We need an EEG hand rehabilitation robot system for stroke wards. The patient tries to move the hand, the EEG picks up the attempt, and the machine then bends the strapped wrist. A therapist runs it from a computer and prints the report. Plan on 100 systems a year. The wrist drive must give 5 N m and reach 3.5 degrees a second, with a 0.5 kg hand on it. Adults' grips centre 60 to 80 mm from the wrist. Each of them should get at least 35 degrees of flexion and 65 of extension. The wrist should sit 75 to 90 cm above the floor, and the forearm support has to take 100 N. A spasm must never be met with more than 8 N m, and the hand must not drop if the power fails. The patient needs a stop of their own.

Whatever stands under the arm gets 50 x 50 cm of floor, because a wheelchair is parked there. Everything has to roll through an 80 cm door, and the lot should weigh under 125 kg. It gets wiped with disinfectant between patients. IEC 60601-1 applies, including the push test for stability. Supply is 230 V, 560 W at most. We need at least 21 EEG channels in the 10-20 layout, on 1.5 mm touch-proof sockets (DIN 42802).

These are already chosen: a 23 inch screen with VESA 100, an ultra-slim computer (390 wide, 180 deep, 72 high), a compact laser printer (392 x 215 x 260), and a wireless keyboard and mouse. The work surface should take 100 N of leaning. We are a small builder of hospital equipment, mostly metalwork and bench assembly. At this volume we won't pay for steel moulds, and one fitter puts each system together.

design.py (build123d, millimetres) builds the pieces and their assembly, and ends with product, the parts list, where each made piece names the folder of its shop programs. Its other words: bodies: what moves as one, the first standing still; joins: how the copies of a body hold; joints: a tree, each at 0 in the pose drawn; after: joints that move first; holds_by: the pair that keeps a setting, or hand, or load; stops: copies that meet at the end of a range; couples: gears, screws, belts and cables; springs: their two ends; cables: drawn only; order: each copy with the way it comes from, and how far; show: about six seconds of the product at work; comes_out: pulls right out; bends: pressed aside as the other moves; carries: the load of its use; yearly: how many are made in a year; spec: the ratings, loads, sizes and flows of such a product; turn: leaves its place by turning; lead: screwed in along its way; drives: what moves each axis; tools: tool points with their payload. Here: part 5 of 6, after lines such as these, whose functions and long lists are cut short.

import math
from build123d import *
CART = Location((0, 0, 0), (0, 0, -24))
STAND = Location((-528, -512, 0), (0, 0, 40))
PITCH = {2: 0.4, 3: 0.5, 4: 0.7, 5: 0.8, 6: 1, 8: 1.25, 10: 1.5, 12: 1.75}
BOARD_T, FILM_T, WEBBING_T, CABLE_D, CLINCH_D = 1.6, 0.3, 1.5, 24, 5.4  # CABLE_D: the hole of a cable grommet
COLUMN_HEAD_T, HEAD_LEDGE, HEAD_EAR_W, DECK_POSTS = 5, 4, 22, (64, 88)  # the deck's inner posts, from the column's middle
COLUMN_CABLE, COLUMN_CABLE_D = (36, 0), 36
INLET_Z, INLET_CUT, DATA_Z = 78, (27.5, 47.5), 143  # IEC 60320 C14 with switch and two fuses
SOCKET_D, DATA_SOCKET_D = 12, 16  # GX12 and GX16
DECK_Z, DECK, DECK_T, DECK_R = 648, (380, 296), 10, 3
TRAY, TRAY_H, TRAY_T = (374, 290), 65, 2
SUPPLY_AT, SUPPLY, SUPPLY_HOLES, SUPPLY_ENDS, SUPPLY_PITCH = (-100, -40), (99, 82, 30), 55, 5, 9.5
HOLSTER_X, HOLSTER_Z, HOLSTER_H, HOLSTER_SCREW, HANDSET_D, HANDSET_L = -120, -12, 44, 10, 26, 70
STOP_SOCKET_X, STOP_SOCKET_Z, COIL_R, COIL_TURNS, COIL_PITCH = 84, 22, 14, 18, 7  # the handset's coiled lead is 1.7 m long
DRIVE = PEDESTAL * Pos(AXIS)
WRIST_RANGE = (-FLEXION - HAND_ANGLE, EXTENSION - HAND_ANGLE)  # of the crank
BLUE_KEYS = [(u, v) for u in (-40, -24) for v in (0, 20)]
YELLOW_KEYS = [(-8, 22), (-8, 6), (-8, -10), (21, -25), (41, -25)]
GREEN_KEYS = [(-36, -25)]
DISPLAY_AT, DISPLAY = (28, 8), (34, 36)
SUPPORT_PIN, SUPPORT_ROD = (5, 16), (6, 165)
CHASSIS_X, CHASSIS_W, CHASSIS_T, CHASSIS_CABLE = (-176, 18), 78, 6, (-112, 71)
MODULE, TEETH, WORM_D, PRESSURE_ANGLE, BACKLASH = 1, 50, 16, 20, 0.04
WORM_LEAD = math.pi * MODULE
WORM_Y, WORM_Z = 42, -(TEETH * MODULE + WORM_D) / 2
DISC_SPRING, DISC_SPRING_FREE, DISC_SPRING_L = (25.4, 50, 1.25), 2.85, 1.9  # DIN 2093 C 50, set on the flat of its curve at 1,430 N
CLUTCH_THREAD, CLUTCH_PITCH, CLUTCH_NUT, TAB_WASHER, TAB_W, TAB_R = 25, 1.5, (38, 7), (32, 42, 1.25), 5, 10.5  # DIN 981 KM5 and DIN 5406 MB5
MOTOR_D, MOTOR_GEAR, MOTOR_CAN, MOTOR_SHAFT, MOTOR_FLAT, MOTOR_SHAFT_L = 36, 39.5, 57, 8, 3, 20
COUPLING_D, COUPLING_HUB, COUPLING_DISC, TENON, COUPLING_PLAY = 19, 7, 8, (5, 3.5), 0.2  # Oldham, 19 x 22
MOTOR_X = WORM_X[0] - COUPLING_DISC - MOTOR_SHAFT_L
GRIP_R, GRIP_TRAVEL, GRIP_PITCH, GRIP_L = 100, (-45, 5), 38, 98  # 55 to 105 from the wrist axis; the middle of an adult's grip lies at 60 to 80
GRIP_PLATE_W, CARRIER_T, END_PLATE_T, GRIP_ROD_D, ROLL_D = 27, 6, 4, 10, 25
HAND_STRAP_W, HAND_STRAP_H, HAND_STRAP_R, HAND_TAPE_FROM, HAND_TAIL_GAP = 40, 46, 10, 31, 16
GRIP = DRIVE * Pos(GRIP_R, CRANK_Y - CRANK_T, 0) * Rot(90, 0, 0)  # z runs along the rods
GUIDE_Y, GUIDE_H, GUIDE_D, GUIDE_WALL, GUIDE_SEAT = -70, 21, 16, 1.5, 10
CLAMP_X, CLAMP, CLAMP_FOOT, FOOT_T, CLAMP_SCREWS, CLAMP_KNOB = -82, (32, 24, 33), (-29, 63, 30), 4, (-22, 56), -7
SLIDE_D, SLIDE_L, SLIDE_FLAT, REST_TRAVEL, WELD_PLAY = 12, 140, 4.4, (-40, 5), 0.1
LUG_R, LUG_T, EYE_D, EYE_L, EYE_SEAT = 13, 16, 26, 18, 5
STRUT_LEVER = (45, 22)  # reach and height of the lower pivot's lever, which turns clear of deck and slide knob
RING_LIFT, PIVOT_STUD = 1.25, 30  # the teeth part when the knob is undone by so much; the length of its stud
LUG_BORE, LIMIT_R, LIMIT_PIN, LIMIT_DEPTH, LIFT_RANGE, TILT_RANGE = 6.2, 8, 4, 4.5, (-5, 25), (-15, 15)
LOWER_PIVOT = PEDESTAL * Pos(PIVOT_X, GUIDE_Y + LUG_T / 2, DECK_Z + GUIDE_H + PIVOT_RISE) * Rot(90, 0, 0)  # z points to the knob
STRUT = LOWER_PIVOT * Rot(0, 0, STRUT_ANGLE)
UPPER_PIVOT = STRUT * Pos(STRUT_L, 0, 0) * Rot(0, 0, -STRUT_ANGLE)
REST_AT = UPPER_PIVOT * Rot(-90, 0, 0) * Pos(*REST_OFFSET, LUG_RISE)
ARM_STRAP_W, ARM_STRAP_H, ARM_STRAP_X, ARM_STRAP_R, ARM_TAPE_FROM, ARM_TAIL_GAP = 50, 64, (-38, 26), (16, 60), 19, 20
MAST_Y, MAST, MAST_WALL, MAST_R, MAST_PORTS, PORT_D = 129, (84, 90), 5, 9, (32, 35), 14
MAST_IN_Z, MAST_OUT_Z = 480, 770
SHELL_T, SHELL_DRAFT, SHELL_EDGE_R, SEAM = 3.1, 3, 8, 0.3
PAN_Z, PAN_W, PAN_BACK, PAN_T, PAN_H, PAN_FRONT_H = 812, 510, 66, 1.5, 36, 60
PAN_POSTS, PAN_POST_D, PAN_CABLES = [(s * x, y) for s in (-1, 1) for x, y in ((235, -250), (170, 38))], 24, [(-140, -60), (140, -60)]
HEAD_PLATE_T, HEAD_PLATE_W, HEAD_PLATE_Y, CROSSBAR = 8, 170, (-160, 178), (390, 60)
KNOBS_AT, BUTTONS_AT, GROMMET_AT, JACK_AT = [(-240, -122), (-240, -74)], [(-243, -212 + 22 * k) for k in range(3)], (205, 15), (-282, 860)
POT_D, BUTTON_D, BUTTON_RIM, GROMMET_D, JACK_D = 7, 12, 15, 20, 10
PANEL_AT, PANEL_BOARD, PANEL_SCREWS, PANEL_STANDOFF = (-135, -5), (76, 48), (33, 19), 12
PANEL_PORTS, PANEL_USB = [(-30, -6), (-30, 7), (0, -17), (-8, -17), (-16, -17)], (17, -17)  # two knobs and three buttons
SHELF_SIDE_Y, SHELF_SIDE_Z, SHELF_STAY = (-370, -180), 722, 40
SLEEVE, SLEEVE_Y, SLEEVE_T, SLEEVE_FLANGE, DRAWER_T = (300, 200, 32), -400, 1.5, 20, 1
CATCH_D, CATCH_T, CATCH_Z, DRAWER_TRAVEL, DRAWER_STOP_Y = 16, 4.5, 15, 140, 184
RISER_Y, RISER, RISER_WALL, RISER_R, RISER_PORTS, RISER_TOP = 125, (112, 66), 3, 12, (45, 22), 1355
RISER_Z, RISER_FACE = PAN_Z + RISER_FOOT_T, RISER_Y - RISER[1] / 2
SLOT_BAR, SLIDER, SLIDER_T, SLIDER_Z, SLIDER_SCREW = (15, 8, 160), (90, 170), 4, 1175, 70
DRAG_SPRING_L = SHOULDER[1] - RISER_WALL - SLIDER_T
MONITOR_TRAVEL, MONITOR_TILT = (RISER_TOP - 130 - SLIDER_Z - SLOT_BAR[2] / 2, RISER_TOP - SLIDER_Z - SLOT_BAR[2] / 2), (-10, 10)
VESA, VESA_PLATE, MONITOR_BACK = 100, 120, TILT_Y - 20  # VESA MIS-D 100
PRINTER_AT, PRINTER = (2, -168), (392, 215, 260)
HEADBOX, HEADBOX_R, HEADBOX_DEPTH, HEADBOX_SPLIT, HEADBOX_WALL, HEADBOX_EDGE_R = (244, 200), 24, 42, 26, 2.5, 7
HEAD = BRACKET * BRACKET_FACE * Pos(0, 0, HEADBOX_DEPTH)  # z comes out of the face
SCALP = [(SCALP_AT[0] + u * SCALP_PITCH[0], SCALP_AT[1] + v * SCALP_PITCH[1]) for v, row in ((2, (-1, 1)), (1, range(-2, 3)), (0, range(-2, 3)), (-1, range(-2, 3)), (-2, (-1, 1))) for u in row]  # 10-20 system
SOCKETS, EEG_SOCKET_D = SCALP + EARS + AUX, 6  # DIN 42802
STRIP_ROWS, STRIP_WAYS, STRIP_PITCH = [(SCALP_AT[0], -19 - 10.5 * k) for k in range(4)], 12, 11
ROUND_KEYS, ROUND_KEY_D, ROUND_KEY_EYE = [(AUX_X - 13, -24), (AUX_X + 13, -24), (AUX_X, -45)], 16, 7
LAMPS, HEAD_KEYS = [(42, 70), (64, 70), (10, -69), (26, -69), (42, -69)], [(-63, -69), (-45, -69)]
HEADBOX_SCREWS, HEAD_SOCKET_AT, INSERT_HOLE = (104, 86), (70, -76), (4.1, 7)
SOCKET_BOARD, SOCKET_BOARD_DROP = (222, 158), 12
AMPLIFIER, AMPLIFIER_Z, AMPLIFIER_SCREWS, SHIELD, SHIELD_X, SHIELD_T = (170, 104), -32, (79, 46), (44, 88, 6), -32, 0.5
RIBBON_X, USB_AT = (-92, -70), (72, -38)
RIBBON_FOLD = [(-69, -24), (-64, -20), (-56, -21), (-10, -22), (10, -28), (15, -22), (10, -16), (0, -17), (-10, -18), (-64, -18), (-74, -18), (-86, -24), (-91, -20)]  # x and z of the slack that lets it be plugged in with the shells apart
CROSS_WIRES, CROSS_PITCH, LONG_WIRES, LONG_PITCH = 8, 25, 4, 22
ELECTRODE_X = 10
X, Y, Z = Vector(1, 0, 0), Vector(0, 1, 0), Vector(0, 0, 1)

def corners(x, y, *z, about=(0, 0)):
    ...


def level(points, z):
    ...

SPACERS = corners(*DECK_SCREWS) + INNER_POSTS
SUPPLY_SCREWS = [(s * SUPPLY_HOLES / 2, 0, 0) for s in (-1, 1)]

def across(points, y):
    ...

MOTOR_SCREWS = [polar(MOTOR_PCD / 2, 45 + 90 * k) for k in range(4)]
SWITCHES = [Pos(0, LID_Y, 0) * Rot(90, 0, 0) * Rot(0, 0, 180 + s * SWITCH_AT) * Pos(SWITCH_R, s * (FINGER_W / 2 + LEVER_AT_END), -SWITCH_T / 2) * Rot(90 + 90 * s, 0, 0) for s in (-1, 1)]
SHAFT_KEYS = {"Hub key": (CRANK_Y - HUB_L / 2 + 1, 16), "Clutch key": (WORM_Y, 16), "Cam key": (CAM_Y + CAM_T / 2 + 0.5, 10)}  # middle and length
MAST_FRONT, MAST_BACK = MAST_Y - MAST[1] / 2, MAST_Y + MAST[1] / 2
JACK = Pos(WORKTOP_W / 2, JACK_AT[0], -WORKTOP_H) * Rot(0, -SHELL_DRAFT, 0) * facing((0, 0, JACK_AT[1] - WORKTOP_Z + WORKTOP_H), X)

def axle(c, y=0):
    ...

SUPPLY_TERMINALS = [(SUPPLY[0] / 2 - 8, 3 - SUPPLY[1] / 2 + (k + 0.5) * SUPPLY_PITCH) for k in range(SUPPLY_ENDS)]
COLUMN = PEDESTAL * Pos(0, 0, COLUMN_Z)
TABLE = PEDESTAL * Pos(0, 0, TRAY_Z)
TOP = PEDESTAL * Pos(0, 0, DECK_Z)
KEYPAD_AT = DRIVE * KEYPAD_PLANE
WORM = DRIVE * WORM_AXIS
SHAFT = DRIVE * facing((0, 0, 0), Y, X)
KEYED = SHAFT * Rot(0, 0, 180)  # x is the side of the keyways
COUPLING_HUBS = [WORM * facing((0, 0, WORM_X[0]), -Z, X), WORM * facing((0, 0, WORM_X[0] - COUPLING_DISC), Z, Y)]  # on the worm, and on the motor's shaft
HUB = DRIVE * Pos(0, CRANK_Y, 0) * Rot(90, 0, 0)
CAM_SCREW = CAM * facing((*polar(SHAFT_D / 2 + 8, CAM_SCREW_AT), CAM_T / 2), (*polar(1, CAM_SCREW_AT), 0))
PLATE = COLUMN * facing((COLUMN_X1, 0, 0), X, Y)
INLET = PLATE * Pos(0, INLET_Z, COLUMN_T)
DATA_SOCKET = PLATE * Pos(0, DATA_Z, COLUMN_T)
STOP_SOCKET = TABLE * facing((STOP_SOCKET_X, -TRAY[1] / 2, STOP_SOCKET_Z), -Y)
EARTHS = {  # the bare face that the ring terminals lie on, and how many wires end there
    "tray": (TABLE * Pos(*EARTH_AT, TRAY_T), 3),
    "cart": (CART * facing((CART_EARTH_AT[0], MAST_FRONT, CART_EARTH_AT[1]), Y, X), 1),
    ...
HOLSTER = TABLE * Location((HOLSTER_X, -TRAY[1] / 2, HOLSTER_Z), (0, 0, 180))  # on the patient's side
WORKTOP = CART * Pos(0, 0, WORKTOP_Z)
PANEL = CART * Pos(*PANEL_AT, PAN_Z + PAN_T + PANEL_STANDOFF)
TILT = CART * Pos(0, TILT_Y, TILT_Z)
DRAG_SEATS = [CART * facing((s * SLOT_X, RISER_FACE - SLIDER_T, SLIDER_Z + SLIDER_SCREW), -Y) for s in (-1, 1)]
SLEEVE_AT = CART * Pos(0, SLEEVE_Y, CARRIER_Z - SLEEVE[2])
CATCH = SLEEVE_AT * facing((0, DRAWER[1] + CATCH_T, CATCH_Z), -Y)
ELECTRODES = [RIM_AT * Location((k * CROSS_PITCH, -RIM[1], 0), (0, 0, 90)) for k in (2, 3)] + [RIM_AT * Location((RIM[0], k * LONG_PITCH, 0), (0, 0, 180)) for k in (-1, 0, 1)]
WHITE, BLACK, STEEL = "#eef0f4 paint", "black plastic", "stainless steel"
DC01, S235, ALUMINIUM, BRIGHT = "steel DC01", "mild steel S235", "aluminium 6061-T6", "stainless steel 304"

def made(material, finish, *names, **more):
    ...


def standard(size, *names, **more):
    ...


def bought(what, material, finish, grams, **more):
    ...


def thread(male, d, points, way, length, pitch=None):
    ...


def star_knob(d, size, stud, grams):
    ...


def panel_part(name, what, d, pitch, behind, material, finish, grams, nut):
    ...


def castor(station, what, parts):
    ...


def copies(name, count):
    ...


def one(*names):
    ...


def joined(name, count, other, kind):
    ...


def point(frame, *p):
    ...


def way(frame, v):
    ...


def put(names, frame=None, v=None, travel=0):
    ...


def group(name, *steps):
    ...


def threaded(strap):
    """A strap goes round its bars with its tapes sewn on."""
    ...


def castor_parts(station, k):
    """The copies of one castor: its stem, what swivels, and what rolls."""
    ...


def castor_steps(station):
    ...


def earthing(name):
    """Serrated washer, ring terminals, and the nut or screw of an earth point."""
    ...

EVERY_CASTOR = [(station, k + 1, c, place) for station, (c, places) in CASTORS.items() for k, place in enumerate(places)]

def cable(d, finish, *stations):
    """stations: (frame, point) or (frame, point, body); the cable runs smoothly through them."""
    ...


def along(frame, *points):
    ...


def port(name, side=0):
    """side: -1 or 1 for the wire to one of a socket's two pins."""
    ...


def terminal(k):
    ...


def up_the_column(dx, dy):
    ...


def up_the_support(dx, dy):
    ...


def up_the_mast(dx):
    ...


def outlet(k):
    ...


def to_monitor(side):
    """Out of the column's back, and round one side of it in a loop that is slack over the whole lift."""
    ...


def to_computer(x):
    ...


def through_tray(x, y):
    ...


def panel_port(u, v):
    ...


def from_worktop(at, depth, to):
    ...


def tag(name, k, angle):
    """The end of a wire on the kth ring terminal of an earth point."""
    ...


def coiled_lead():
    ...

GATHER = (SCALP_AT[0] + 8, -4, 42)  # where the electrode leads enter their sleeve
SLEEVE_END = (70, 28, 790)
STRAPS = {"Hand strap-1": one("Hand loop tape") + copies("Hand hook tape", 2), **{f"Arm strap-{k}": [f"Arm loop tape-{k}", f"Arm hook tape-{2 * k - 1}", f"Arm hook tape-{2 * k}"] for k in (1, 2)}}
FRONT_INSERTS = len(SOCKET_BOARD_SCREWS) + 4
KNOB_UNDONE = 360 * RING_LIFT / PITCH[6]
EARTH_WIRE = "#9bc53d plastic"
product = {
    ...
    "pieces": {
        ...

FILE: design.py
        **made("felt", "grey felt", "Felt ring"),
        **made("FR4", "green plastic", "Controller board", "Socket board", "Amplifier board", "Panel board"),
        **standard("ISO4762 M2x10", "Switch screw"),
        **standard("ISO4762 M3x6", "Supply screw", "Amplifier screw", "Socket board screw", "Panel board screw", "Standoff screw"),
        **standard("ISO4762 M3x8", "Shell screw"),
        **standard("ISO4762 M3x20", "Sensor screw"),
        **standard("ISO4762 M4x6", "Earth screw", "Drawer stop screw"),
        **standard("ISO4762 M4x12", "Lid screw", "Monitor screw"),
        **standard("ISO4762 M4x25", "Flange screw"),
        **standard("ISO4762 M5x8", "Lift stop screw"),
        **standard("ISO4762 M5x12", "Grip screw", finish=STEEL),
        **standard("ISO4762 M5x70", "Deck screw"),
        **standard("ISO4762 M5x75", "Post screw"),
        **standard("ISO4762 M6x8", "Head bolt"),
        **standard("ISO4762 M6x12", "Monitor foot screw", "Worktop tray screw"),
        **standard("ISO4762 M6x16", "Handle screw"),
        **standard("ISO4762 M6x20", "Tilt bolt"),
        **standard("ISO4762 M6x25", "Main column screw"),
        **standard("ISO4762 M8x45", "Foot bolt"),
        **standard("ISO4762 M10x40", "Pole bolt"),
        **standard("ISO7380 M3x8", "Retainer screw", "Holder screw"),
        **standard("ISO7380 M4x6", "Sleeve screw"),
        **standard("ISO7380 M4x8", "Floor screw", "Headbox screw", "Connector plate screw", "Worm screw"),
        **standard("ISO7380 M4x10", "Tilt stop screw", "Shelf side screw"),
        **standard("ISO7380 M4x12", "Guide screw"),
        **standard("ISO7380 M5x8", "Printer tray screw", "Transformer screw", "Band screw"),
        **standard("ISO7380 M5x10", "Bracket screw"),
        **standard("ISO7380 M6x12", "Hub screw", "Cap screw"),
        **standard("ISO7380 M6x55", "Tray post screw"),
        **standard("ISO10642 M3x25", "Motor screw"),
        **standard("ISO10642 M4x10", "Crank screw"),
        **standard("ISO10642 M4x12", "Case screw"),
        **standard("ISO10642 M5x14", "Carrier screw", "Rest screw"),
        **standard("ISO10642 M6x25", "Head plate screw", "Monitor column screw"),
        **standard("ISO4026 M4x8", "Cam set screw"),
        **standard("ISO4026 M4x6", "Worm set screw"),
        **standard("TAPPING 2.9x8", "Controller screw"),
        **standard("TAPPING 2.9x9.5", "Side grip screw", "Holster screw"),
        **standard("TAPPING 2.9x13", "Cover screw"),
        **standard("TAPPING 3.9x13", "Worktop screw", "Shelf screw"),
        **standard("STUD M4x12", "Earth stud", "Hanger stud"),
        **standard("ISO4032 M3", "Magnet nut"),
        **standard("ISO4032 M4", "Earth nut", "Hanger nut"),
        **standard("ISO7040 M6", "Tilt nut", "Support nut"),
        **standard("NYLON M6", "Friction washer"),
        **standard("CLINCH M4", "Sleeve nut", "Drawer nut"),
        **standard("ISO2338 5x10", "Grip pin"),
        **standard("ISO2338 5x16", "Support pin"),
        **standard("BEARING 6002", "Main bearing inner", "Main bearing outer"),
        **standard("BEARING 608", "Near bearing inner", "Near bearing outer"),
        **{name: bought("flanged ball bearing F608-2RS, 8 x 22 x 7, flange 25 x 1.5", "bearing steel 100Cr6", "steel", grams) for name, grams in (("Far bearing inner", 4), ("Far bearing outer", 9))},
        **castor("Pedestal", "twin-wheel castor 55, M10 x 15, brake, 40 kg", (("stem", "zinc steel", 25), ("hood", "#dfe3e8 plastic", 25), ("pedal", "#dfe3e8 plastic", 4), ("wheels", "#23262b rubber", 50), ("disc", "#a9adb2 plastic", 3))),
        **castor("Cart", "twin-wheel medical castor 100, M12 x 20, brake, 80 kg", (("stem", "zinc steel", 50), ("hood", "#e9e9ee plastic", 120), ("pedal", BLACK, 12), ("wheels", "black rubber", 220), ("disc", "#e6e8ea plastic", 14))),
        **castor("Stand", "hooded twin-wheel castor 46, M8 x 12, 30 kg", (("stem", "zinc steel", 15), ("hood", BLACK, 22), ("wheels", BLACK, 28), ("rim", "white plastic", 2))),
        "Gear motor": bought("planetary gear motor 36 mm, 24 V 15 W, 100:1, 30 rpm, 3 N m", "steel and zinc", "steel", 400, threads=thread(False, 3, level(MOTOR_SCREWS, 0), -Z, 7)),
        "Gear motor shaft": bought("planetary gear motor 36 mm, 24 V 15 W, 100:1, 30 rpm, 3 N m", "steel C45", "steel", 11),
        **{name: bought(f"parallel key DIN 6885 A 5 x 5 x {length}", "steel C45", "steel", 0.18 * length) for name, (_, length) in SHAFT_KEYS.items()},
        "Worm wheel": bought("throated worm wheel, module 1, 50 teeth, right hand, for a single-start worm of 16, 10 wide, plain bore 26 H7, 10 N m", "phosphor bronze", "bronze", 126),
        "Clutch lining": bought("friction lining for a slip clutch, 44 x 26 x 1.5, oil-running grade", "phenolic laminate", "#5b4a3a plastic", 2.5),
        "Clutch spring": bought(f"disc spring DIN 2093 C, 50 x 25.4 x 1.25, {DISC_SPRING_FREE} free, 1550 N", "spring steel 51CrV4", "blackened steel", 14.3),
        "Tab washer": bought("tab washer DIN 5406 MB5", "steel DC01", "steel", 6),
        "Clutch nut": bought("slotted lock nut DIN 981 KM5, M25x1.5", "steel C45", "steel", 31, threads=thread(False, CLUTCH_THREAD, [(0, 0, 0)], Z, CLUTCH_NUT[1], CLUTCH_PITCH)),
        "Coupling hub": bought("hub of an Oldham coupling 19, bore 8, for a set screw M4", "aluminium", "aluminium", 4.5, threads=thread(False, 4, [(MOTOR_SHAFT / 2, 0, -COUPLING_HUB / 2)], X, (COUPLING_D - MOTOR_SHAFT) / 2)),
        "Coupling disc": bought("disc of an Oldham coupling 19, 1.7 N m, for 0.2 of offset", "acetal (POM)", BLACK, 2),
        "Worm washer": bought("large washer ISO 7093 M4", "zinc steel", "zinc steel", 0.8),
        **{f"{strap} {kind} tape": bought(f"sew-on {kind} tape, {width} wide, cut to length", "nylon fabric", "#24262b fabric", grams)
           for strap, width, kind, grams in (("Hand", HAND_STRAP_W, "loop", 1.4), ("Hand", HAND_STRAP_W, "hook", 0.6), ("Arm", ARM_STRAP_W, "loop", 2.6), ("Arm", ARM_STRAP_W, "hook", 1.3))},
        "Support rod": bought(f"threaded rod M6, DIN 976, 8.8, cut to {SUPPORT_ROD[1]}", "steel C45", "zinc steel", 29, threads=thread(True, 6, [(0, 0, 0)], Z, SUPPORT_ROD[1])),
        "Limit pin": bought("hardened dowel pin ISO 8734 4 x 12", "bearing steel 100Cr6", "steel", 1.2),
        "Guide pin": bought("hardened dowel pin ISO 8734 4 x 18", "bearing steel 100Cr6", "steel", 1.8),
        "Slider screw": bought("shoulder screw 6 x 20, M5, ISO 7379, 12.9", "alloy steel 12.9", "blackened steel", 8.2, threads=thread(True, 5, [(0, 0, -2.4)], -Z, 7.1)),
        "Weld stud": bought("weld stud M4 x 12, ISO 13918 PT, steel 4.8, copper plated", S235, "copper plated steel", 1.1, threads=thread(True, 4, [(0, 0, 2)], Z, 10)),
        "Shelf stay": bought("hexagonal brass pillar M4 x 40 with a stud of 8", "brass", "brass", 14.4, threads=thread(True, 4, [(0, 0, 0)], -Z, 8) + thread(False, 4, [(0, 0, SHELF_STAY)], -Z, 8)),
        "Panel standoff": bought("hexagonal brass pillar M3 x 12, tapped through", "brass", "brass", 2.1, threads=thread(False, 3, [(0, 0, 0)], Z, PANEL_STANDOFF)),
        "Drawer magnet": bought("ferrite pot magnet 16 x 4.5 with M3 stud, 18 N", "zinc steel", "zinc steel", 5, threads=thread(True, 3, [(0, 0, 0)], -Z, 7)),
        "Sensor magnet": bought("disc magnet 6 x 3, magnetised across its diameter", "neodymium", "nickel", 0.6),
        "Headbox insert": bought("knurled brass bush M4 x 6, 5 outside, to be glued in", "brass", "brass", 0.4, threads=thread(False, 4, [(0, 0, 0)], -Z, 6)),
        **{name: bought("knurled brass bush M3 x 5, 4 outside, to be glued in", "brass", "brass", 0.25, threads=thread(False, 3, [(0, 0, 0)], -Z, 5)) for name in ("Amplifier insert", "Front insert")},
        "Hub washer": bought("large washer ISO 7093 M6", "stainless steel", STEEL, 3),
        "Sensor spacer": bought("nylon spacer sleeve M3 x 15", "pa6", "white plastic", 0.4),
        "Limit switch": bought("subminiature microswitch 20 x 10 with hinge lever, 5 A, solder", "pbt", BLACK, 2),
        "Limit switch lever": bought("subminiature microswitch 20 x 10 with hinge lever, 5 A, solder", "stainless spring steel 301", STEEL, 0.15, flexible=True),
        "Angle sensor": bought("absolute magnetic angle sensor module AS5600, 12 bit, 5 V", "FR4", "blue plastic", 4),
        "Display": bought("OLED display module 1.5 inch, 128 x 128, I2C, 5 V", "glass", "#15191f plastic", 9),
        "Blue key": bought("tact switch 6 x 6 SMD with blue 10 mm cap", "pa6", "#7f8ee8 plastic", 0.6),
        "Yellow key": bought("tact switch 6 x 6 SMD with yellow 10 mm cap", "pa6", "#e3dc52 plastic", 0.6),
        "Green key": bought("tact switch 6 x 6 SMD with green 10 mm cap", "pa6", "#1fae54 plastic", 0.6),
        "White key": bought("tact switch 6 x 6 SMD with white 10 mm cap", "pa6", "white plastic", 0.7),
        "Round key": bought("tact switch 6 x 6 SMD with blue 16 mm cap", "pa6", "#6f93dc plastic", 1.2),
        "Lamp": bought("LED 3 mm on a 13 mm spacer, green 5 mA", "epoxy", "#9aa5a0 plastic", 0.2),
        "Mains inlet": bought("IEC appliance inlet with two-pole switch and twin fuse drawer, C14, snap-in, 2 mm, two fuses 5 x 20, T 1 A", "pa6", BLACK, 28),
        "Power supply": bought("enclosed medical power supply 230 V to 24 V 50 W, 2.2 A, 99 x 82 x 30", "aluminium", "aluminium", 230, threads=thread(False, 3, SUPPLY_SCREWS, Z, 5)),
        "Earth tag": bought("ring terminal M4, bare", "copper", "tin", 0.35),
        "Earth washer": bought("serrated lock washer DIN 6798 A, M4", "spring steel", "zinc steel", 0.14),

        "Stop handset": bought("patient emergency stop hand switch, latching, turn to release, normally closed, 24 V 1 A, on a coiled lead", "abs", "light grey plastic", 45),
        "Handset plug": bought("circular cable plug GX12, 2 pins", "zinc", "nickel", 12),
        **panel_part("Stop socket", "circular panel socket GX12, 2 pins, 5 A", SOCKET_D, 1, 11, "zinc", "nickel", 7, "Stop socket nut"),
        **panel_part("Data socket", "circular panel socket GX16, 4 pins, 5 A", DATA_SOCKET_D, 1, 11, "zinc", "nickel", 12, "Data socket nut"),
        **panel_part("Round socket", "circular panel socket GX12, 5 pins, 3 A", SOCKET_D, 1, 11, "zinc", "nickel", 7, "Round socket nut"),
        **panel_part("Worktop button", "panel push button 12 mm, momentary, 5 V", BUTTON_D, 0.75, 16, "pa6", "#4aa3e0 plastic", 5, "Button nut"),
        **panel_part("Headphone socket", "panel jack socket 6.35 mm, stereo", JACK_D, 0.75, 16, "pa6", BLACK, 6, "Headphone socket nut"),
        "Potentiometer": bought("panel potentiometer 16 mm, 10k linear, splined shaft", "zinc steel", "zinc steel", 7, threads=thread(True, POT_D, [(0, 0, 0)], Z, 7, 0.75)),
        "Potentiometer nut": bought("panel nut M7x0.75", "brass", "nickel", 1, threads=thread(False, POT_D, [(0, 0, 0)], Z, 2, 0.75)),
        "Socket gasket": bought("rubber washer 10 x 15 x 1", "rubber", "black rubber", 0.1),
        "Control knob": bought("control knob 30, for a 6 mm splined shaft", "abs", "#4a2226 plastic", 8),
        "Grommet": bought("rubber grommet 20 x 14 x 3", "rubber", "grey rubber", 2),
        "Head grommet": bought(f"rubber grommet 36 x 30 x {COLUMN_HEAD_T}", "rubber", "grey rubber", 5),
        **{name: bought(f"rubber grommet 24 x 18 x {wall}", "rubber", "grey rubber", 3) for name, wall in (("Deck grommet", DECK_T), ("Chassis grommet", CHASSIS_T), ("Tray grommet", PAN_T))},
        **{name: bought(f"split rubber grommet 45 x 39 x {wall}", "rubber", "grey rubber", 6) for name, wall in (("Column grommet", MAST_WALL), ("Plate grommet", HEAD_PLATE_T), ("Monitor grommet", RISER_WALL))},
        "Grip knob": star_knob(25, 5, 12, 8),
        "Slide knob": star_knob(25, 5, 10, 8),
        "Head knob": star_knob(25, 5, 10, 8),
        "Slider knob": star_knob(25, 5, 16, 9),
        "Strut knob": star_knob(32, 6, PIVOT_STUD, 18),
        "Strut lever": bought(f"adjustable clamping lever {STRUT_LEVER[0]}, M6x{PIVOT_STUD} stud", "zinc", "black paint", 48, threads=thread(True, 6, [(0, 0, 0)], -Z, PIVOT_STUD)),
        "Isolating transformer": bought("medical isolating transformer 230 V 500 VA in a case, with switch, breaker, inlet and four outlets", "steel and copper", WHITE, 5500),
        "Cord clip": bought("self-adhesive cable clip for 6 mm", "pa6", BLACK, 2),
        "Monitor": bought("LCD monitor 23 inch, 230 V 25 W, VESA 100", "abs", BLACK, 2600, threads=thread(False, 4, across(corners(VESA / 2, VESA / 2), 0), -Y, 11)),
        "Monitor screen": bought("LCD monitor 23 inch, 230 V 25 W, VESA 100", "glass", "#1d2a22 plastic", 700),
        "Keyboard": bought("wireless keyboard", "abs", BLACK, 550),
        "Mouse": bought("wireless mouse", "abs", "#222326 plastic", 90),
        **{name: bought("ultra-slim computer, 230 V 150 W", material, finish, grams) for name, material, finish, grams in (
            ("Computer", "steel", "#2c2e32 paint", 5200), ("Computer bezel", "abs", "#c3c6c8 plastic", 150), ("Computer button", "abs", "#2f6fa5 plastic", 1))},
        **{name: bought("compact mono laser printer A4, 230 V 300 W", "abs", finish, grams) for name, finish, grams in (
            ("Printer", "#8f969c plastic", 8200), ("Printer front", "#e6ebf5 plastic", 400), ("Printer well", BLACK, 200), ("Printer display", "#6fb58a plastic", 5))},
        "Electrode socket": bought("touch-proof socket 1.5 mm DIN 42802, for a board", "pa6", "#3a3d44 plastic", 0.5),
        "Socket strip": bought("touch-proof socket strip 1.5 mm DIN 42802, 12 ways, for a board", "pa6", "#3a3d44 plastic", 7),
        "Electrode plug": bought("touch-proof plug 1.5 mm DIN 42802 of an EEG lead", "pvc", BLACK, 1),
        "Electrode": bought("EEG clip electrode on its lead", "abs", BLACK, 10),
    },
    "bodies": {
        "frame": [],
        "crank": one("Output shaft", "Worm wheel", "Clutch hub", "Pressure plate", "Clutch spring", "Tab washer", "Clutch nut", "Hub spacer", "Limit cam", "Cam set screw", "Sensor magnet", "Hub", "Crank", "Hub washer", "Hub screw", "Hub cap", *SHAFT_KEYS)
                 + copies("Clutch lining", 2) + copies("Main bearing inner", 2) + copies("Crank screw", 4),
        "worm": one("Gear motor shaft", "Coupling disc", "Worm", "Worm washer", "Worm screw", "Near bearing inner", "Far bearing inner") + copies("Coupling hub", 2) + copies("Worm set screw", 2),
        "grip": one("Grip carrier", "Grip pin", "Grip end", "Hand strap", "Hand loop tape", "Grip knob") + [c for name in ("Grip rod", "Grip roll", "Carrier screw", "Grip screw", "Hand hook tape") for c in copies(name, 2)],
        "slide": one("Slide rod", "Slide head"),
        "strut": one("Strut") + copies("Strut eye", 2) + copies("Limit pin", 2),
        "lower lever": ["Strut lever-1"],
        "upper knob": ["Strut knob-1"],
        "rest": one("Rest lug", "Rest plate", "Cushion", "Cushion cover") + copies("Rest screw", 2) + copies("Arm strap", 2) + copies("Arm loop tape", 2) + copies("Arm hook tape", 4),
        "slider": one("Monitor slider") + [c for name in ("Slot bar", "Slider screw", "Slider spring", "Slider knob", "Friction washer", "Tilt bolt", "Tilt nut") for c in copies(name, 2)],
        "monitor": one("Monitor yoke", "Monitor", "Monitor screen") + copies("Monitor screw", 4) + copies("Tilt stop screw", 2) + copies("Cord clip", 2),
        "drawer": one("Drawer", "Drawer nut", "Drawer stop screw"),
        **{f"{station} {part} {k}".lower(): castor_parts(station, k)[i] for station, k, _, _ in EVERY_CASTOR for i, part in ((1, "hood"), (2, "wheels"))},
    },
    "joins": [
        *[[name, "Column-1", "weld"] for name in one("Column front", "Column foot", "Column head")],  # MIG, dressed
        ["Column head-1", "Column front-1", "weld"],
        *[[stud, sheet, "weld"] for stud, sheet in zip(copies("Weld stud", 2), one("Column front", "Connector plate"))],  # masked for the coat
        ["Mains inlet-1", "Connector plate-1", "snap"],
        *[[stud, sheet, "press"] for stud, sheet in zip(copies("Earth stud", 2), one("Table tray", "Printer tray"))],  # self-clinching, with a flush head
        *joined("Deck spacer", len(SPACERS), "Table tray-1", "weld"),
        *joined("Tray post", 2, "Printer tray-1", "weld"),
        *[[pin, plate, "press"] for pin, plate in zip(copies("Support pin", 4), one("Deck", "Deck", "Chassis", "Chassis"))],
        *joined("Support rod", 4, "Chassis-1", "press"),  # screwed in and staked with a punch, metal on metal for the earth
        ["Stop handset-1", "Holster-1", "rests"],
        ["Handset plug-1", "Stop socket-1", "press"],  # plugged in and held by its coupling ring
        ["Deck edge-1", "Deck-1", "glue"],
        *joined("Main bearing inner", 2, "Output shaft-1", "press"),
        ["Near bearing inner-1", "Worm-1", "press"],
        ["Far bearing inner-1", "Worm-1", "press"],
        ["Sensor magnet-1", "Output shaft-1", "glue"],
        ["Felt ring-1", "Housing-1", "glue"],
        ["Keypad film-1", "Housing-1", "glue"],
        ["Keypad membrane-1", "Keypad film-1", "glue"],
        ["Panel film-1", "Worktop-1", "glue"],
        *[j for name, keys in (("Blue key", BLUE_KEYS), ("Yellow key", YELLOW_KEYS), ("Green key", GREEN_KEYS), ("Display", [DISPLAY_AT])) for j in joined(name, len(keys), "Controller board-1", "solder")],
        ["Hub cap-1", "Hub-1", "press"],
        ["Grip pin-1", "Grip carrier-1", "press"],
        ["Hand strap-1", "Grip carrier-1", "tie"],  # each strap goes round its bars, and is hooked to itself
        ["Hand strap-1", "Grip end-1", "tie"],
        *[[tape, strap, "sew"] for strap, tapes in STRAPS.items() for tape in tapes],
        *joined("Guide pin", 2, "Guide clamp-1", "press"),
        ["Slide rod-1", "Slide head-1", "weld"],  # TIG, in a jig that clocks the groove to the teeth
        *joined("Strut eye", 2, "Strut-1", "weld"),  # TIG, in a jig that holds both rings of teeth in one plane
        *[[pin, eye, "press"] for pin, eye in zip(copies("Limit pin", 2), copies("Strut eye", 2))],
        ["Cushion-1", "Rest plate-1", "glue"],
        ["Cushion cover-1", "Rest plate-1", "glue"],
        *joined("Arm strap", 2, "Rest plate-1", "tie"),
        *joined("Tread", 2, "Cart base-1", "glue"),
        *joined("Cord clip", 2, "Monitor-1", "glue"),
        *joined("Slot cover", 2, "Monitor column-1", "glue"),
        *joined("Hanger stud", 4, "Worktop tray-1", "press"),  # self-clinching, with a flush head
        *joined("Sleeve nut", 4, "Shelf carrier-1", "press"),  # self-clinching
        ["Drawer nut-1", "Drawer-1", "press"],  # self-clinching
        *joined("Worktop post", 4, "Worktop-1", "glue"),
        *joined("Shelf post", 4, "Shelf-1", "glue"),
        *[[knob, pot, "press"] for knob, pot in zip(copies("Control knob", 2), copies("Potentiometer", 2))],  # pushed onto the splines
        ["Keyboard-1", "Worktop-1", "rests"],
        ["Mouse-1", "Worktop-1", "rests"],
        ["Computer-1", "Shelf-1", "rests"],
        ["Printer-1", "Printer tray-1", "rests"],
        ["Pole plug-1", "Pole-1", "solder"],  # brazed by torch
        *joined("Headbox insert", 4, "Headbox back-1", "glue"),
        *joined("Amplifier insert", 4, "Headbox back-1", "glue"),
        *joined("Front insert", FRONT_INSERTS, "Headbox front-1", "glue"),
        ["Overlay-1", "Headbox front-1", "glue"],
        ["Shield-1", "Amplifier board-1", "solder"],
        *[j for name, parts in (("Electrode socket", SOCKETS), ("Socket strip", STRIP_ROWS), ("Round key", ROUND_KEYS), ("White key", HEAD_KEYS), ("Lamp", LAMPS)) for j in joined(name, len(parts), "Socket board-1", "solder")],
        *[[plug, socket, "press"] for plug, socket in zip(copies("Electrode plug", len(SCALP)), copies("Electrode socket", len(SCALP)))],  # plugged in by hand
        *joined("Cross wire", CROSS_WIRES, "Basket rim-1", "weld"),  # resistance-welded at the crossings
        *joined("Long wire", LONG_WIRES, "Basket rim-1", "weld"),
        *[[f"Cross wire-{CROSS_WIRES // 2 + k}", "Basket plate-1", "weld"] for k in (-1, 0, 1, 2)],
        ["Pole band-1", "Pole-1", "clamp"],
        *joined("Electrode", len(ELECTRODES), "Basket rim-1", "clamp"),
    ],
    "joints": [
        {"name": "wrist", "type": "hinge", "on": "frame", "moves": "crank", "at": point(DRIVE, 0, WORM_Y, 0), "axis": way(DRIVE, -Y), "range": list(WRIST_RANGE)},
        {"name": "worm", "type": "hinge", "on": "frame", "moves": "worm", "at": point(WORM, 0, 0, 0), "axis": way(WORM, Z)},
        {"name": "grip reach", "type": "slide", "on": "crank", "moves": "grip", "at": point(GRIP, 0, 0, 0), "axis": way(GRIP, X), "range": list(GRIP_TRAVEL), "holds_by": ["Grip knob-1", "Crank-1"]},
        {"name": "rest slide", "type": "slide", "on": "frame", "moves": "slide", "at": point(TOP, CLAMP_X, GUIDE_Y, GUIDE_H), "axis": way(TOP, X), "range": list(REST_TRAVEL), "holds_by": ["Slide knob-1", "Slide rod-1"]},
        *[{"name": name, "type": "screw", "on": "strut", "moves": name, "at": point(pivot, 0, 0, 0), "axis": way(pivot, Z), "pitch": PITCH[6], "range": [0, 360 * (PIVOT_STUD - LUG_T) / PITCH[6]], "comes_out": True}
          for name, pivot in (("lower lever", LOWER_PIVOT), ("upper knob", UPPER_PIVOT))],
        {"name": "rest lift", "type": "turn-slide", "on": "slide", "moves": "strut", "at": point(LOWER_PIVOT, 0, 0, 0), "axis": way(LOWER_PIVOT, Z), "range": {"turn": list(LIFT_RANGE), "slide": [-RING_LIFT, 0]},
         "after": {"lower lever": KNOB_UNDONE, "rest lift.slide": -RING_LIFT}, "holds_by": ["Strut eye-1", "Slide head-1"]},
        {"name": "rest tilt", "type": "turn-slide", "on": "strut", "moves": "rest", "at": point(UPPER_PIVOT, 0, 0, 0), "axis": way(UPPER_PIVOT, Z), "range": {"turn": list(TILT_RANGE), "slide": [0, RING_LIFT]},
         "after": {"upper knob": KNOB_UNDONE, "rest tilt.slide": RING_LIFT}, "holds_by": ["Strut eye-2", "Rest lug-1"]},
        {"name": "monitor lift", "type": "slide", "on": "frame", "moves": "slider", "at": point(CART, 0, RISER_FACE, SLIDER_Z), "axis": [0, 0, 1], "range": list(MONITOR_TRAVEL), "holds_by": ["Slot bar-1", "Monitor column-1"]},
        {"name": "monitor tilt", "type": "hinge", "on": "slider", "moves": "monitor", "at": point(TILT, 0, 0, 0), "axis": way(TILT, X), "range": list(MONITOR_TILT), "holds_by": ["Friction washer-1", "Monitor yoke-1"]},
        {"name": "drawer", "type": "slide", "on": "frame", "moves": "drawer", "at": point(SLEEVE_AT, 0, 0, SLEEVE_T), "axis": way(CART, -Y), "range": [0, DRAWER_TRAVEL], "holds_by": ["Drawer magnet-1", "Drawer-1"]},
        *[joint for station, k, c, place in EVERY_CASTOR for name in [station.lower()] for joint in (
            {"name": f"{name} swivel {k}", "type": "hinge", "on": "frame", "moves": f"{name} hood {k}", "at": point(place, 0, 0, -10), "axis": [0, 0, 1]},
            {"name": f"{name} roll {k}", "type": "hinge", "on": f"{name} hood {k}", "moves": f"{name} wheels {k}", "at": point(place, axle(c)), "axis": way(place, Y)})],
    ],
    "stops": [
        {"joint": "grip reach", "at": GRIP_TRAVEL[0], "between": ["Grip pin-1", "Crank-1"]},
        {"joint": "grip reach", "at": GRIP_TRAVEL[1], "between": ["Grip knob-1", "Crank-1"]},
        *[{"joint": "rest slide", "at": end, "between": ["Slide knob-1", "Slide rod-1"]} for end in REST_TRAVEL],
        *[{"joint": "rest lift.turn", "at": end, "between": ["Limit pin-1", "Slide head-1"]} for end in LIFT_RANGE],
        {"joint": "rest lift.slide", "at": 0, "between": ["Strut eye-1", "Slide head-1"]},
        {"joint": "rest lift.slide", "at": -RING_LIFT, "between": ["Strut lever-1", "Slide head-1"]},
        *[{"joint": "rest tilt.turn", "at": end, "between": ["Limit pin-2", "Rest lug-1"]} for end in TILT_RANGE],
        {"joint": "rest tilt.slide", "at": 0, "between": ["Strut eye-2", "Rest lug-1"]},
        {"joint": "rest tilt.slide", "at": RING_LIFT, "between": ["Strut knob-1", "Rest lug-1"]},
        {"joint": "monitor lift", "at": MONITOR_TRAVEL[0], "between": ["Monitor slider-1", "Lift stop screw-1"]},
        {"joint": "monitor lift", "at": MONITOR_TRAVEL[1], "between": ["Slot bar-1", "Column cap-1"]},
        *[{"joint": "monitor tilt", "at": end, "between": ["Tilt stop screw-1", "Monitor slider-1"]} for end in MONITOR_TILT],
        {"joint": "drawer", "at": 0, "between": ["Drawer-1", "Drawer magnet-1"]},
        {"joint": "drawer", "at": DRAWER_TRAVEL, "between": ["Drawer stop screw-1", "Drawer sleeve-1"]},
    ],
    # Each spring presses with 110 N, so that the slider drags with 65 N or more against the monitor's 46 N when its knobs are loose.
    "springs": [{"copy": copy, "from": ["slider", point(seat, 0, 0, 0)], "to": ["slider", point(seat, 0, 0, DRAG_SPRING_L)]} for copy, seat in zip(copies("Slider spring", 2), DRAG_SEATS)],
    "bends": [[lever, "Limit cam-1"] for lever in copies("Limit switch lever", 2)],  # the lever is hinged and sprung in its switch, and does not bend
    "couples": [{"follows": "worm", "drive": "wrist", "ratio": -TEETH, "between": ["Worm-1", "Worm wheel-1"]}],
    # 3,000 rpm through 100:1 and 50:1 is 3.6 degrees a second; the worm holds without power.
    # The slip clutch between wheel and shaft limits the torque, whatever motor, gears and processor do: two linings x 0.118 x 1,430 N x 17.9 mm = 6 N m.
    #   It is run in and set to that on the bench, and stays within 5.3 and 6.8 N m. It lets a spasm or a therapist move the crank against the worm; cam and sensor turn with the crank.
    # The processor's program keeps the range, takes the motor's idle current anew in each session, and reverses at about 5 N m above it or as soon as the crank stalls; that program is left out
    "drives": [{"joint": "wrist", "by": ["Gear motor-1", "Gear motor shaft-1"], "rated": 5, "peak": 6.8, "speed": 3.5, "brake": False}],
    "tools": [{"on": "Grip rod-1", "at": point(GRIP, 0, 0, CARRIER_T + GRIP_L / 2), "payload_kg": 0.5}],
    "carries": [{"on": ["Rest plate-1"], "newtons": 100}, {"on": ["Worktop-1"], "newtons": 100}],  # the rest takes the forearm and the reaction of the drive
    # Motion unit: 230 V from the inlet, fused and switched in both poles, feeds the supply. Its earth goes to the connector plate's stud first, and on to column, tray, supply and deck;
    #   the deck's underside is bare under the support's nuts, whose rods earth the chassis and the drive.
    #   24 V 2.2 A from the supply feeds the controller board and its H-bridge (limited to 0.27 A, which slips the clutch even when cold). There is no brake and no fan.
    #   The latching, normally closed stop handset feeds the coil of a relay with a pole in each motor lead; the processor reads both poles back.
    #   Each limit switch opens the motor's lead for its own way, and a diode across it lets the crank back out.
    #   With its red lead positive the motor turns clockwise, seen from its shaft, and lifts the crank; the cam's finger then sinks, so the switch that lies lower is the upper limit.
    #   5 V 0.5 A from the board's converter feeds processor, display and angle sensor; the data socket reaches it by two optocouplers, over 5 mm of bare board.
    # Cart: 230 V 500 VA from the isolating transformer feeds computer, monitor and printer. 5 V 0.1 A by USB feeds the panel board, which reads the worktop's controls.
    #   The cords have three cores: the monitor's earths its yoke, and a wire from the transformer earths the cart at the printer tray's stud.
    # Headbox: 5 V 0.3 A by USB at its round socket, parted from the patient by 8 mm and 5 kV on the amplifier board; a ribbon joins the socket board to it.
    # Each station has its own plug-in cords (mains, data), and the patient wears the electrode cap: none of these is drawn
    "cables": [
        *[cable(2.5, colour, *along(INLET, (x, 14, -32), (x, 18, -44)), *up_the_column(dx, dy), *along(TABLE, (COLUMN_CABLE[0] + dx - 18, dy - 18, 24), (-10, SUPPLY_AT[1] + SUPPLY_TERMINALS[k][1] + 6, 24)), *terminal(k))
          for k, (x, dx, dy, colour) in enumerate(((-7, 0, -8, "brown plastic"), (7, -8, 0, "blue plastic")))],
        cable(2.5, EARTH_WIRE, *along(INLET, (0, -11.5, -32), (-4, -11, -48), (-24, 6, -50), (-40, 32, -28)), *tag("plate", 0, 180)),
        cable(2.5, EARTH_WIRE, *tag("plate", 1, 0)[::-1], *along(COLUMN, (58, 4, 117), (22, -8, 108)), *tag("column", 0, -75)),
        cable(2.5, EARTH_WIRE, *tag("column", 1, 90)[::-1], *along(COLUMN, (20, -10, DATA_Z + 32)), *up_the_column(8, -6), *along(TABLE, (40, -28, 22), (12, -72, 16)), *tag("tray", 0, 45)),
        cable(2.5, EARTH_WIRE, *tag("tray", 1, 100)[::-1], *along(TABLE, (-16, -66, 30), (-22, -56, 30)), *terminal(2)),
        cable(2.5, EARTH_WIRE, *tag("tray", 2, -15)[::-1], *along(TABLE, (40, -112, 14), (70, -110, 32), (62, -110, 52)), *tag("deck", 0, 0)),
        *[cable(1.6, colour, *terminal(k)[::-1], *along(TABLE, (-24 + dx, -18, 28), (-40 + dx, 34, 36)), *up_the_support(dx, -4), *port("supply", side)) for k, dx, side, colour in ((3, -3, 1, BLACK), (4, -6, -1, "red plastic"))],
        cable(4, "grey plastic", *along(DATA_SOCKET, (0, 0, -11), (0, 6, -28)), *up_the_column(2, 8), *along(TABLE, (22, 20, 26), (-30, 44, 32)), *up_the_support(3, -3), *port("data")),
        cable(4, "grey plastic", *along(STOP_SOCKET, (0, 0, -11), (0, 0, -24)), *along(TABLE, (80, -64, 24), (78, 30, 24), (34, 84, 26), (-32, 68, 32)), *up_the_support(1, 4), *port("stop")),
        cable(4, "grey plastic", *along(STOP_SOCKET, (0, 0, 30), (0, 0, 44)), *along(TABLE, (STOP_SOCKET_X - 12, -TRAY[1] / 2 - 58, -8)), *coiled_lead(), *along(HOLSTER, (-14, HANDSET_D / 2 + 16, -44), (0, HANDSET_D / 2 + 10, -16), (0, HANDSET_D / 2 + 10, 3))),
        *[cable(1.3, colour, *along(WORM, (0, y, MOTOR_X - MOTOR_GEAR - MOTOR_CAN - 6), (5, y, MOTOR_X - MOTOR_GEAR - MOTOR_CAN - 15), (24, y / 2, MOTOR_X - MOTOR_GEAR - MOTOR_CAN - 12)), *port("motor", side)) for y, side, colour in ((-12, -1, "red plastic"), (12, 1, BLACK))],
        *[cable(1.2, BLACK, *along(DRIVE * SWITCHES[0], (8 * s, -9.2, 0), (8 * s, -16, -4)), *along(DRIVE, (6, 88, 30 + 2 * s), (-30, 88, 26 + 2 * s), (-66, 84, 14 + 2 * s)), *port("lower limit", s)) for s in (-1, 1)],
        *[cable(1.2, BLACK, *along(DRIVE * SWITCHES[1], (8 * s, -9.2, 0), (8 * s, -16, 4)), *along(DRIVE, (6, 88, -30 - 2 * s), (-36, 88, -30 - 2 * s), (-64 - 2 * s, 84, 0)), *port("upper limit", -s)) for s in (-1, 1)],
        cable(3, "grey plastic", *along(DRIVE, (-9, 88, 0), (-28, 88, 2), (-50, 84, 10)), *port("sensor")),
        cable(2.5, EARTH_WIRE, *tag("cart", 0, 90)[::-1], *along(EARTHS["cart"][0], (0, 34, 48), (0, 34, MAST[1]))),
        cable(6, BLACK, *outlet(1), *up_the_mast(-5), *along(CART, (-5, MAST_Y, MAST_OUT_Z - 40), (-5, MAST_FRONT + 8, MAST_OUT_Z), (-5, MAST_FRONT - 20, MAST_OUT_Z)), *to_computer(-100)),
        cable(6, BLACK, *outlet(2), *up_the_mast(5), *to_monitor(1)),
        cable(5, BLACK, *to_computer(20)[::-1], *along(CART, (5, MAST_FRONT - 20, MAST_OUT_Z), (5, MAST_FRONT + 8, MAST_OUT_Z)), *to_monitor(-1)),
        cable(6, BLACK, *outlet(0), *along(CART, (-62, MAST_Y + 30, 455), (-70, MAST_FRONT, 450), (-70, PRINTER_AT[1] + PRINTER[1], 440))),
        cable(4, "grey plastic", *to_computer(-40)[::-1], *along(CART, (-52, 0, 750), (-56, 58, 700), (-56, 70, 560), (-56, 66, 490), (-56, PRINTER_AT[1] + PRINTER[1], 470))),
        *[cable(3, "grey plastic", *from_worktop(at, SHELL_T + 9 if at in KNOBS_AT else 16, to)) for at, to in zip(KNOBS_AT + BUTTONS_AT, PANEL_PORTS)],
        cable(4, "grey plastic", *panel_port(*PANEL_USB)[::-1], *along(PANEL, (PANEL_USB[0] - 8, PANEL_USB[1] - 16, 28)), *along(CART, (*PAN_CABLES[0], PAN_Z + 26)), *through_tray(*PAN_CABLES[0])),
        cable(4, "grey plastic", *along(WORKTOP * JACK, (0, 0, -15), (0, 0, -45)), *along(CART, (205, -200, PAN_Z + 32), (PAN_CABLES[1][0] + 10, PAN_CABLES[1][1] - 25, PAN_Z + 26)), *through_tray(*PAN_CABLES[1])),
        cable(3, "grey plastic", *along(HEAD, (*HEAD_SOCKET_AT, 11 - HEADBOX_DEPTH), (HEAD_SOCKET_AT[0], HEAD_SOCKET_AT[1] + 8, -21), (USB_AT[0], USB_AT[1] - 9, -19), (*USB_AT, AMPLIFIER_Z + BOARD_T + 6), (*USB_AT, AMPLIFIER_Z + BOARD_T))),
        cable(1, "grey plastic", *along(HEAD, (RIBBON_X[1], 0, AMPLIFIER_Z + BOARD_T), *across(RIBBON_FOLD, 0), (RIBBON_X[0], 0, -SOCKET_BOARD_DROP - BOARD_T))),
        *[cable(1.4, ("#d9c7b0", "#c98a6a", "#b9bcc4")[k % 3] + " plastic", *along(HEAD, (u, v, 20), (u, v - 1, 27), ((2 * u + GATHER[0]) / 3, (v + 10) * 0.7, 42), GATHER)) for k, (u, v) in enumerate(SCALP)],
        cable(6, "#b4b3b2 plastic", *along(HEAD, GATHER, (GATHER[0], -45, 30), (GATHER[0], -100, 10)), *along(STAND, (-6, -100, 780), (-14, -42, 690), (-42, -26, 612), (-32, -24, 562), (15, -22, 545), (62, -24, 566), (66, -28, 605), (35, -36, 650), (-14, -46, 702), (-46, -44, 780), (-50, -36, 855), (-36, -30, 916), (0, -30, 926), (44, -10, 896), SLEEVE_END)),
        *[cable(2, ("#6b5a55", "#a9a8a0")[k % 2] + " plastic", (STAND, SLEEVE_END), *along(place, (ELECTRODE_X, 0, 45), (ELECTRODE_X, 0, 14))) for k, place in enumerate(ELECTRODES)],
    ],
    # The set screws, the shoulder screws, the hub's screw and the screws of drive, crank and grip go in with thread-locking compound, and the gear case is packed with 20 g of worm gear grease
    "order": [
        group("worm set", put("Worm-1"), put(one("Near bearing inner", "Near bearing outer"), WORM, -Z, 20), put("Coupling hub-1", WORM, -Z, 15), put("Worm set screw-1", COUPLING_HUBS[0], X, 20)),
        group("motor set", put(one("Gear motor", "Gear motor shaft")), put("Coupling hub-2", WORM, Z, 15), put("Worm set screw-2", COUPLING_HUBS[1], X, 25), put("Motor flange-1", WORM, Z, 30), put(copies("Motor screw", 4), WORM, Z, 35)),
        group("clutch", put("Clutch hub-1"), *[put(copy, SHAFT, -Z, 35) for copy in ("Clutch lining-1", "Worm wheel-1", "Clutch lining-2", *one("Pressure plate", "Clutch spring", "Tab washer", "Clutch nut"))]),
        group("shaft set", put("Output shaft-1"), put(["Main bearing inner-1", "Main bearing outer-1"], SHAFT, -Z, 60), put("Clutch key-1", KEYED, X, 25), put("@clutch", SHAFT, Z, 70),
              put(["Main bearing inner-2", "Main bearing outer-2"], SHAFT, Z, 35), put("Sensor magnet-1", SHAFT, Z, 10)),
        group("controller", put("Controller board-1"), put(copies("Blue key", 4) + copies("Yellow key", 5) + one("Green key", "Display"), KEYPAD_AT, Z, 15)),
        group("housing set", put("Housing-1"), put("Felt ring-1", DRIVE, Y, 100), {"put": ["@controller"], "path": [way(KEYPAD_AT, -14 * Z), way(DRIVE, 100 * Y)]},
              put(copies("Controller screw", 4), KEYPAD_AT, -Z, 130), put("Keypad film-1", KEYPAD_AT, Z, 20), put("Keypad membrane-1", KEYPAD_AT, Z, 20)),
        group("grip set", put("Grip carrier-1"), put("Grip pin-1", GRIP, -Z, 15), put(copies("Grip rod", 2), GRIP, Z, 20), put(copies("Carrier screw", 2), GRIP, -Z, 25), put(copies("Grip roll", 2), GRIP, Z, 110),
              put("Grip end-1", GRIP, Z, 15), put(copies("Grip screw", 2), GRIP, Z, 20), *threaded("Hand strap-1")),
        group("crank set", put("Hub-1"), put("Crank-1", HUB, -Z, 15), put(copies("Crank screw", 4), HUB, -Z, 20), put("@grip set", HUB, Z, 30), put("Grip knob-1", HUB, -Z, 20)),
        group("chassis set", put("Chassis-1"), put(copies("Support pin", 4)[2:] + one("Chassis grommet"), DRIVE, -Z, 20), put(copies("Support rod", 4), DRIVE, -Z, 180)),
        group("drive", put("Gear case-1"), put("@shaft set", SHAFT, Z, 100), put("Gear lid-1", SHAFT, Z, 35), put(copies("Lid screw", 4), SHAFT, Z, 30),
              {**put("@worm set", WORM, -Z, 90), "lead": WORM_LEAD, "at": point(WORM, 0, 0, 0)}, put(one("Far bearing inner", "Far bearing outer"), WORM, Z, 15), put("Worm washer-1", WORM, Z, 10), put("Worm screw-1", WORM, Z, 15),
              put("Bearing retainer-1", WORM, Z, 10), put(copies("Retainer screw", 2), WORM, Z, 15), put("Coupling disc-1", WORM, -Z, 20), put("@motor set", WORM, -Z, 20), put(copies("Flange screw", 4), WORM, -Z, 135), put("Cam key-1", KEYED, X, 50),
              put("Limit cam-1", SHAFT, Z, 20), put("Cam set screw-1", CAM_SCREW, Z, 45), put(copies("Limit switch", 2) + copies("Limit switch lever", 2) + copies("Sensor spacer", 2), SHAFT, Z, 25), put(copies("Switch screw", 4), SHAFT, Z, 25),
              put("Angle sensor-1", SHAFT, Z, 15), put(copies("Sensor screw", 2), SHAFT, Z, 30), put("@chassis set", DRIVE, -Z, 15), put(copies("Case screw", 4), DRIVE, -Z, 20),
              put("@housing set", DRIVE, -Y, 125), put(copies("Floor screw", 2), DRIVE, -Z, 15), put("Housing cover-1", DRIVE, Y, 20), put(copies("Cover screw", 4), DRIVE, Y, 25),
              put("Hub spacer-1", DRIVE, -Y, 50), put("Hub key-1", KEYED, X, 200), put("@crank set", DRIVE, -Y, 50), put("Hub washer-1", DRIVE, -Y, 110), put("Hub screw-1", DRIVE, -Y, 120), put("Hub cap-1", DRIVE, -Y, 110)),
        group("strut set", put("Strut-1"), put("Strut eye-1", STRUT, -X, 25), put("Strut eye-2", STRUT, X, 25), put(copies("Limit pin", 2), STRUT, Z, 15)),
        group("rest set", put("Rest lug-1"), put("Rest plate-1", REST_AT, Z, 15), put(copies("Rest screw", 2), REST_AT, Z, 20), put("Cushion-1", REST_AT, Z, 20), put("Cushion cover-1", REST_AT, Z, 30),
              *threaded("Arm strap-1"), *threaded("Arm strap-2")),
        group("arm rest", put("Slide rod-1"), put("Slide head-1", TOP, -X, 35), put("@strut set", TOP, Y, 30), put("Strut lever-1", TOP, -Y, 40), put("@rest set", TOP, -Y, 140), put("Strut knob-1", TOP, -Y, 40)),
        group("clamp set", put("Guide clamp-1"), put(copies("Guide pin", 2), TOP, -Z, 25)),
        group("table top", put("Deck-1"), put(one("Deck edge", "Deck grommet") + copies("Support pin", 2), TOP, Z, 30), put("Drive support-1", TOP, Z, 20), put("@drive", TOP, Z, 175), put(copies("Support nut", 4), TOP, -Z, 25),
              *earthing("deck"), put("@clamp set", TOP, -Y, 130), put(copies("Guide screw", 2), TOP, Z, 250), put("Guide tube-1", TOP, X, 330), put("Guide post-1", TOP, X, 200), put(copies("Guide screw", 4)[2:], TOP, Z, 250),
              put("@arm rest", TOP, -X, 260), put("Slide knob-1", TOP, -Y, 90)),
        group("front set", put("Column front-1"), put("Weld stud-1", COLUMN, X, 20)),
        group("column weldment", put("Column-1"), put("Column foot-1", COLUMN, -X, 160), put("@front set", COLUMN, -X, 60), put("Column head-1", COLUMN, Z, 20)),
        group("connector set", put("Connector plate-1"), put("Weld stud-2", PLATE, -Z, 20), put(one("Mains inlet", "Data socket"), PLATE, Z, 45), put("Data socket nut-1", PLATE, -Z, 45), *earthing("plate")),
        group("tray set", put("Table tray-1"), put(copies("Deck spacer", len(SPACERS)), TABLE, Z, 75), put("Earth stud-1", TABLE, -Z, 20), *earthing("tray"), put("Power supply-1", TABLE, Z, 75), put(copies("Supply screw", 2), TABLE, -Z, 15),
              put("Side grip-1", TABLE, -Z, 15), put(copies("Side grip screw", 2), TABLE, Z, 85), put(one("Holster", "Stop socket"), TABLE, -Y, 55),
              {"put": copies("Holster screw", 2) + one("Stop socket nut"), "path": [way(TABLE, 20 * Y), way(TABLE, 60 * Z)]}),
        group("motion unit", put("Pedestal base-1"), *castor_steps("Pedestal"), put("@column weldment", COLUMN, Z, 20), put(copies("Foot bolt", 4), COLUMN, -Z, 120),
              *earthing("column"), put("@connector set", COLUMN, X, 160), put(copies("Connector plate screw", 4), COLUMN, X, 160),
              put("Head grommet-1", TABLE, Z, 20), put("@tray set", TABLE, Z, 30), put(copies("Head bolt", 4), TABLE, Z, 85), put("@table top", TABLE, Z, 30),
              *[{"put": (copies("Deck screw", 4) + copies("Post screw", 4))[k::2], "path": [way(TABLE, -85 * Z), way(TABLE, 220 * side)]} for k, side in enumerate((-Y, Y))],
              put("Stop handset-1", TABLE, Z, 340), put("Handset plug-1", TABLE, -Y, 70)),
        group("worktop set", put("Worktop-1"), put("Panel film-1", WORKTOP, Z, 10), put(copies("Worktop post", 4) + copies("Potentiometer", 2), WORKTOP, -Z, 50), put(copies("Potentiometer nut", 2) + copies("Worktop button", 3) + one("Grommet"), WORKTOP, Z, 30),
              put(copies("Control knob", 2), WORKTOP, Z, 30), put(copies("Button nut", 3), WORKTOP, -Z, 70), put("Socket gasket-1", WORKTOP * JACK, Z, 10), put("Headphone socket-1", WORKTOP * JACK, Z, 30),
              {"put": ["Headphone socket nut-1"], "path": [way(WORKTOP * JACK, -20 * Z), way(WORKTOP, -70 * Z)]}),
        group("shelf set", put("Shelf-1"), put(copies("Shelf post", 4), CART, -Z, 30)),
        group("sleeve set", put("Drawer sleeve-1"), {"put": ["Drawer magnet-1"], "path": [way(CATCH, 10 * Z), way(CART, 40 * Z)]}, put("Magnet nut-1", CATCH, -Z, 15)),
        group("drawer set", put("Drawer-1"), put("Drawer nut-1", CART, Z, 40)),
        group("carrier set", put("Shelf carrier-1"), put(copies("Sleeve nut", 4), CART, Z, 120), put(copies("Shelf stay", 2), CART, -X, 50), put(copies("Shelf stay", 4)[2:], CART, X, 50),
              put("@shelf set", CART, Z, 120), put(copies("Shelf screw", 4), CART, -Z, 25), put(copies("Shelf side screw", 2), CART, -X, 20), put(copies("Shelf side screw", 4)[2:], CART, X, 20),
              put("@sleeve set", CART, -Z, 20), put(copies("Sleeve screw", 4), CART, -Z, 50), put("@drawer set", CART, -Y, 260), put("Drawer stop screw-1", CART, -Z, 20)),
        group("monitor set", put("Monitor yoke-1"), put(one("Monitor", "Monitor screen"), TILT, -Y, 20), put(copies("Monitor screw", 4) + copies("Cord clip", 2), TILT, Y, 50)),
        group("riser", put("Monitor column-1"), put("Monitor foot-1", CART, -Z, 15), put(copies("Monitor column screw", 4), CART, -Z, 35), put(copies("Slot cover", 2), CART, Z, 550), put(copies("Slot bar", 2), CART, Z, 275),
              put("Column cap-1", CART, Z, 15), put(copies("Cap screw", 4), CART, Z, 25), put("Monitor grommet-1", CART, Y, 20), put("Monitor slider-1", CART, -Y, 20),
              put(copies("Slider spring", 2) + one("Lift stop screw"), CART, -Y, 50), put(copies("Slider screw", 2) + copies("Slider knob", 2), CART, -Y, 50),
              put("Cable holder-1", CART, X, 40), put(copies("Holder screw", 2), CART, X, 100)),

        group("printer tray set", put("Printer tray-1"), put(copies("Tray post", 2), CART, -Z, 20), put("Earth stud-2", CART, -Y, 330), *earthing("cart")),
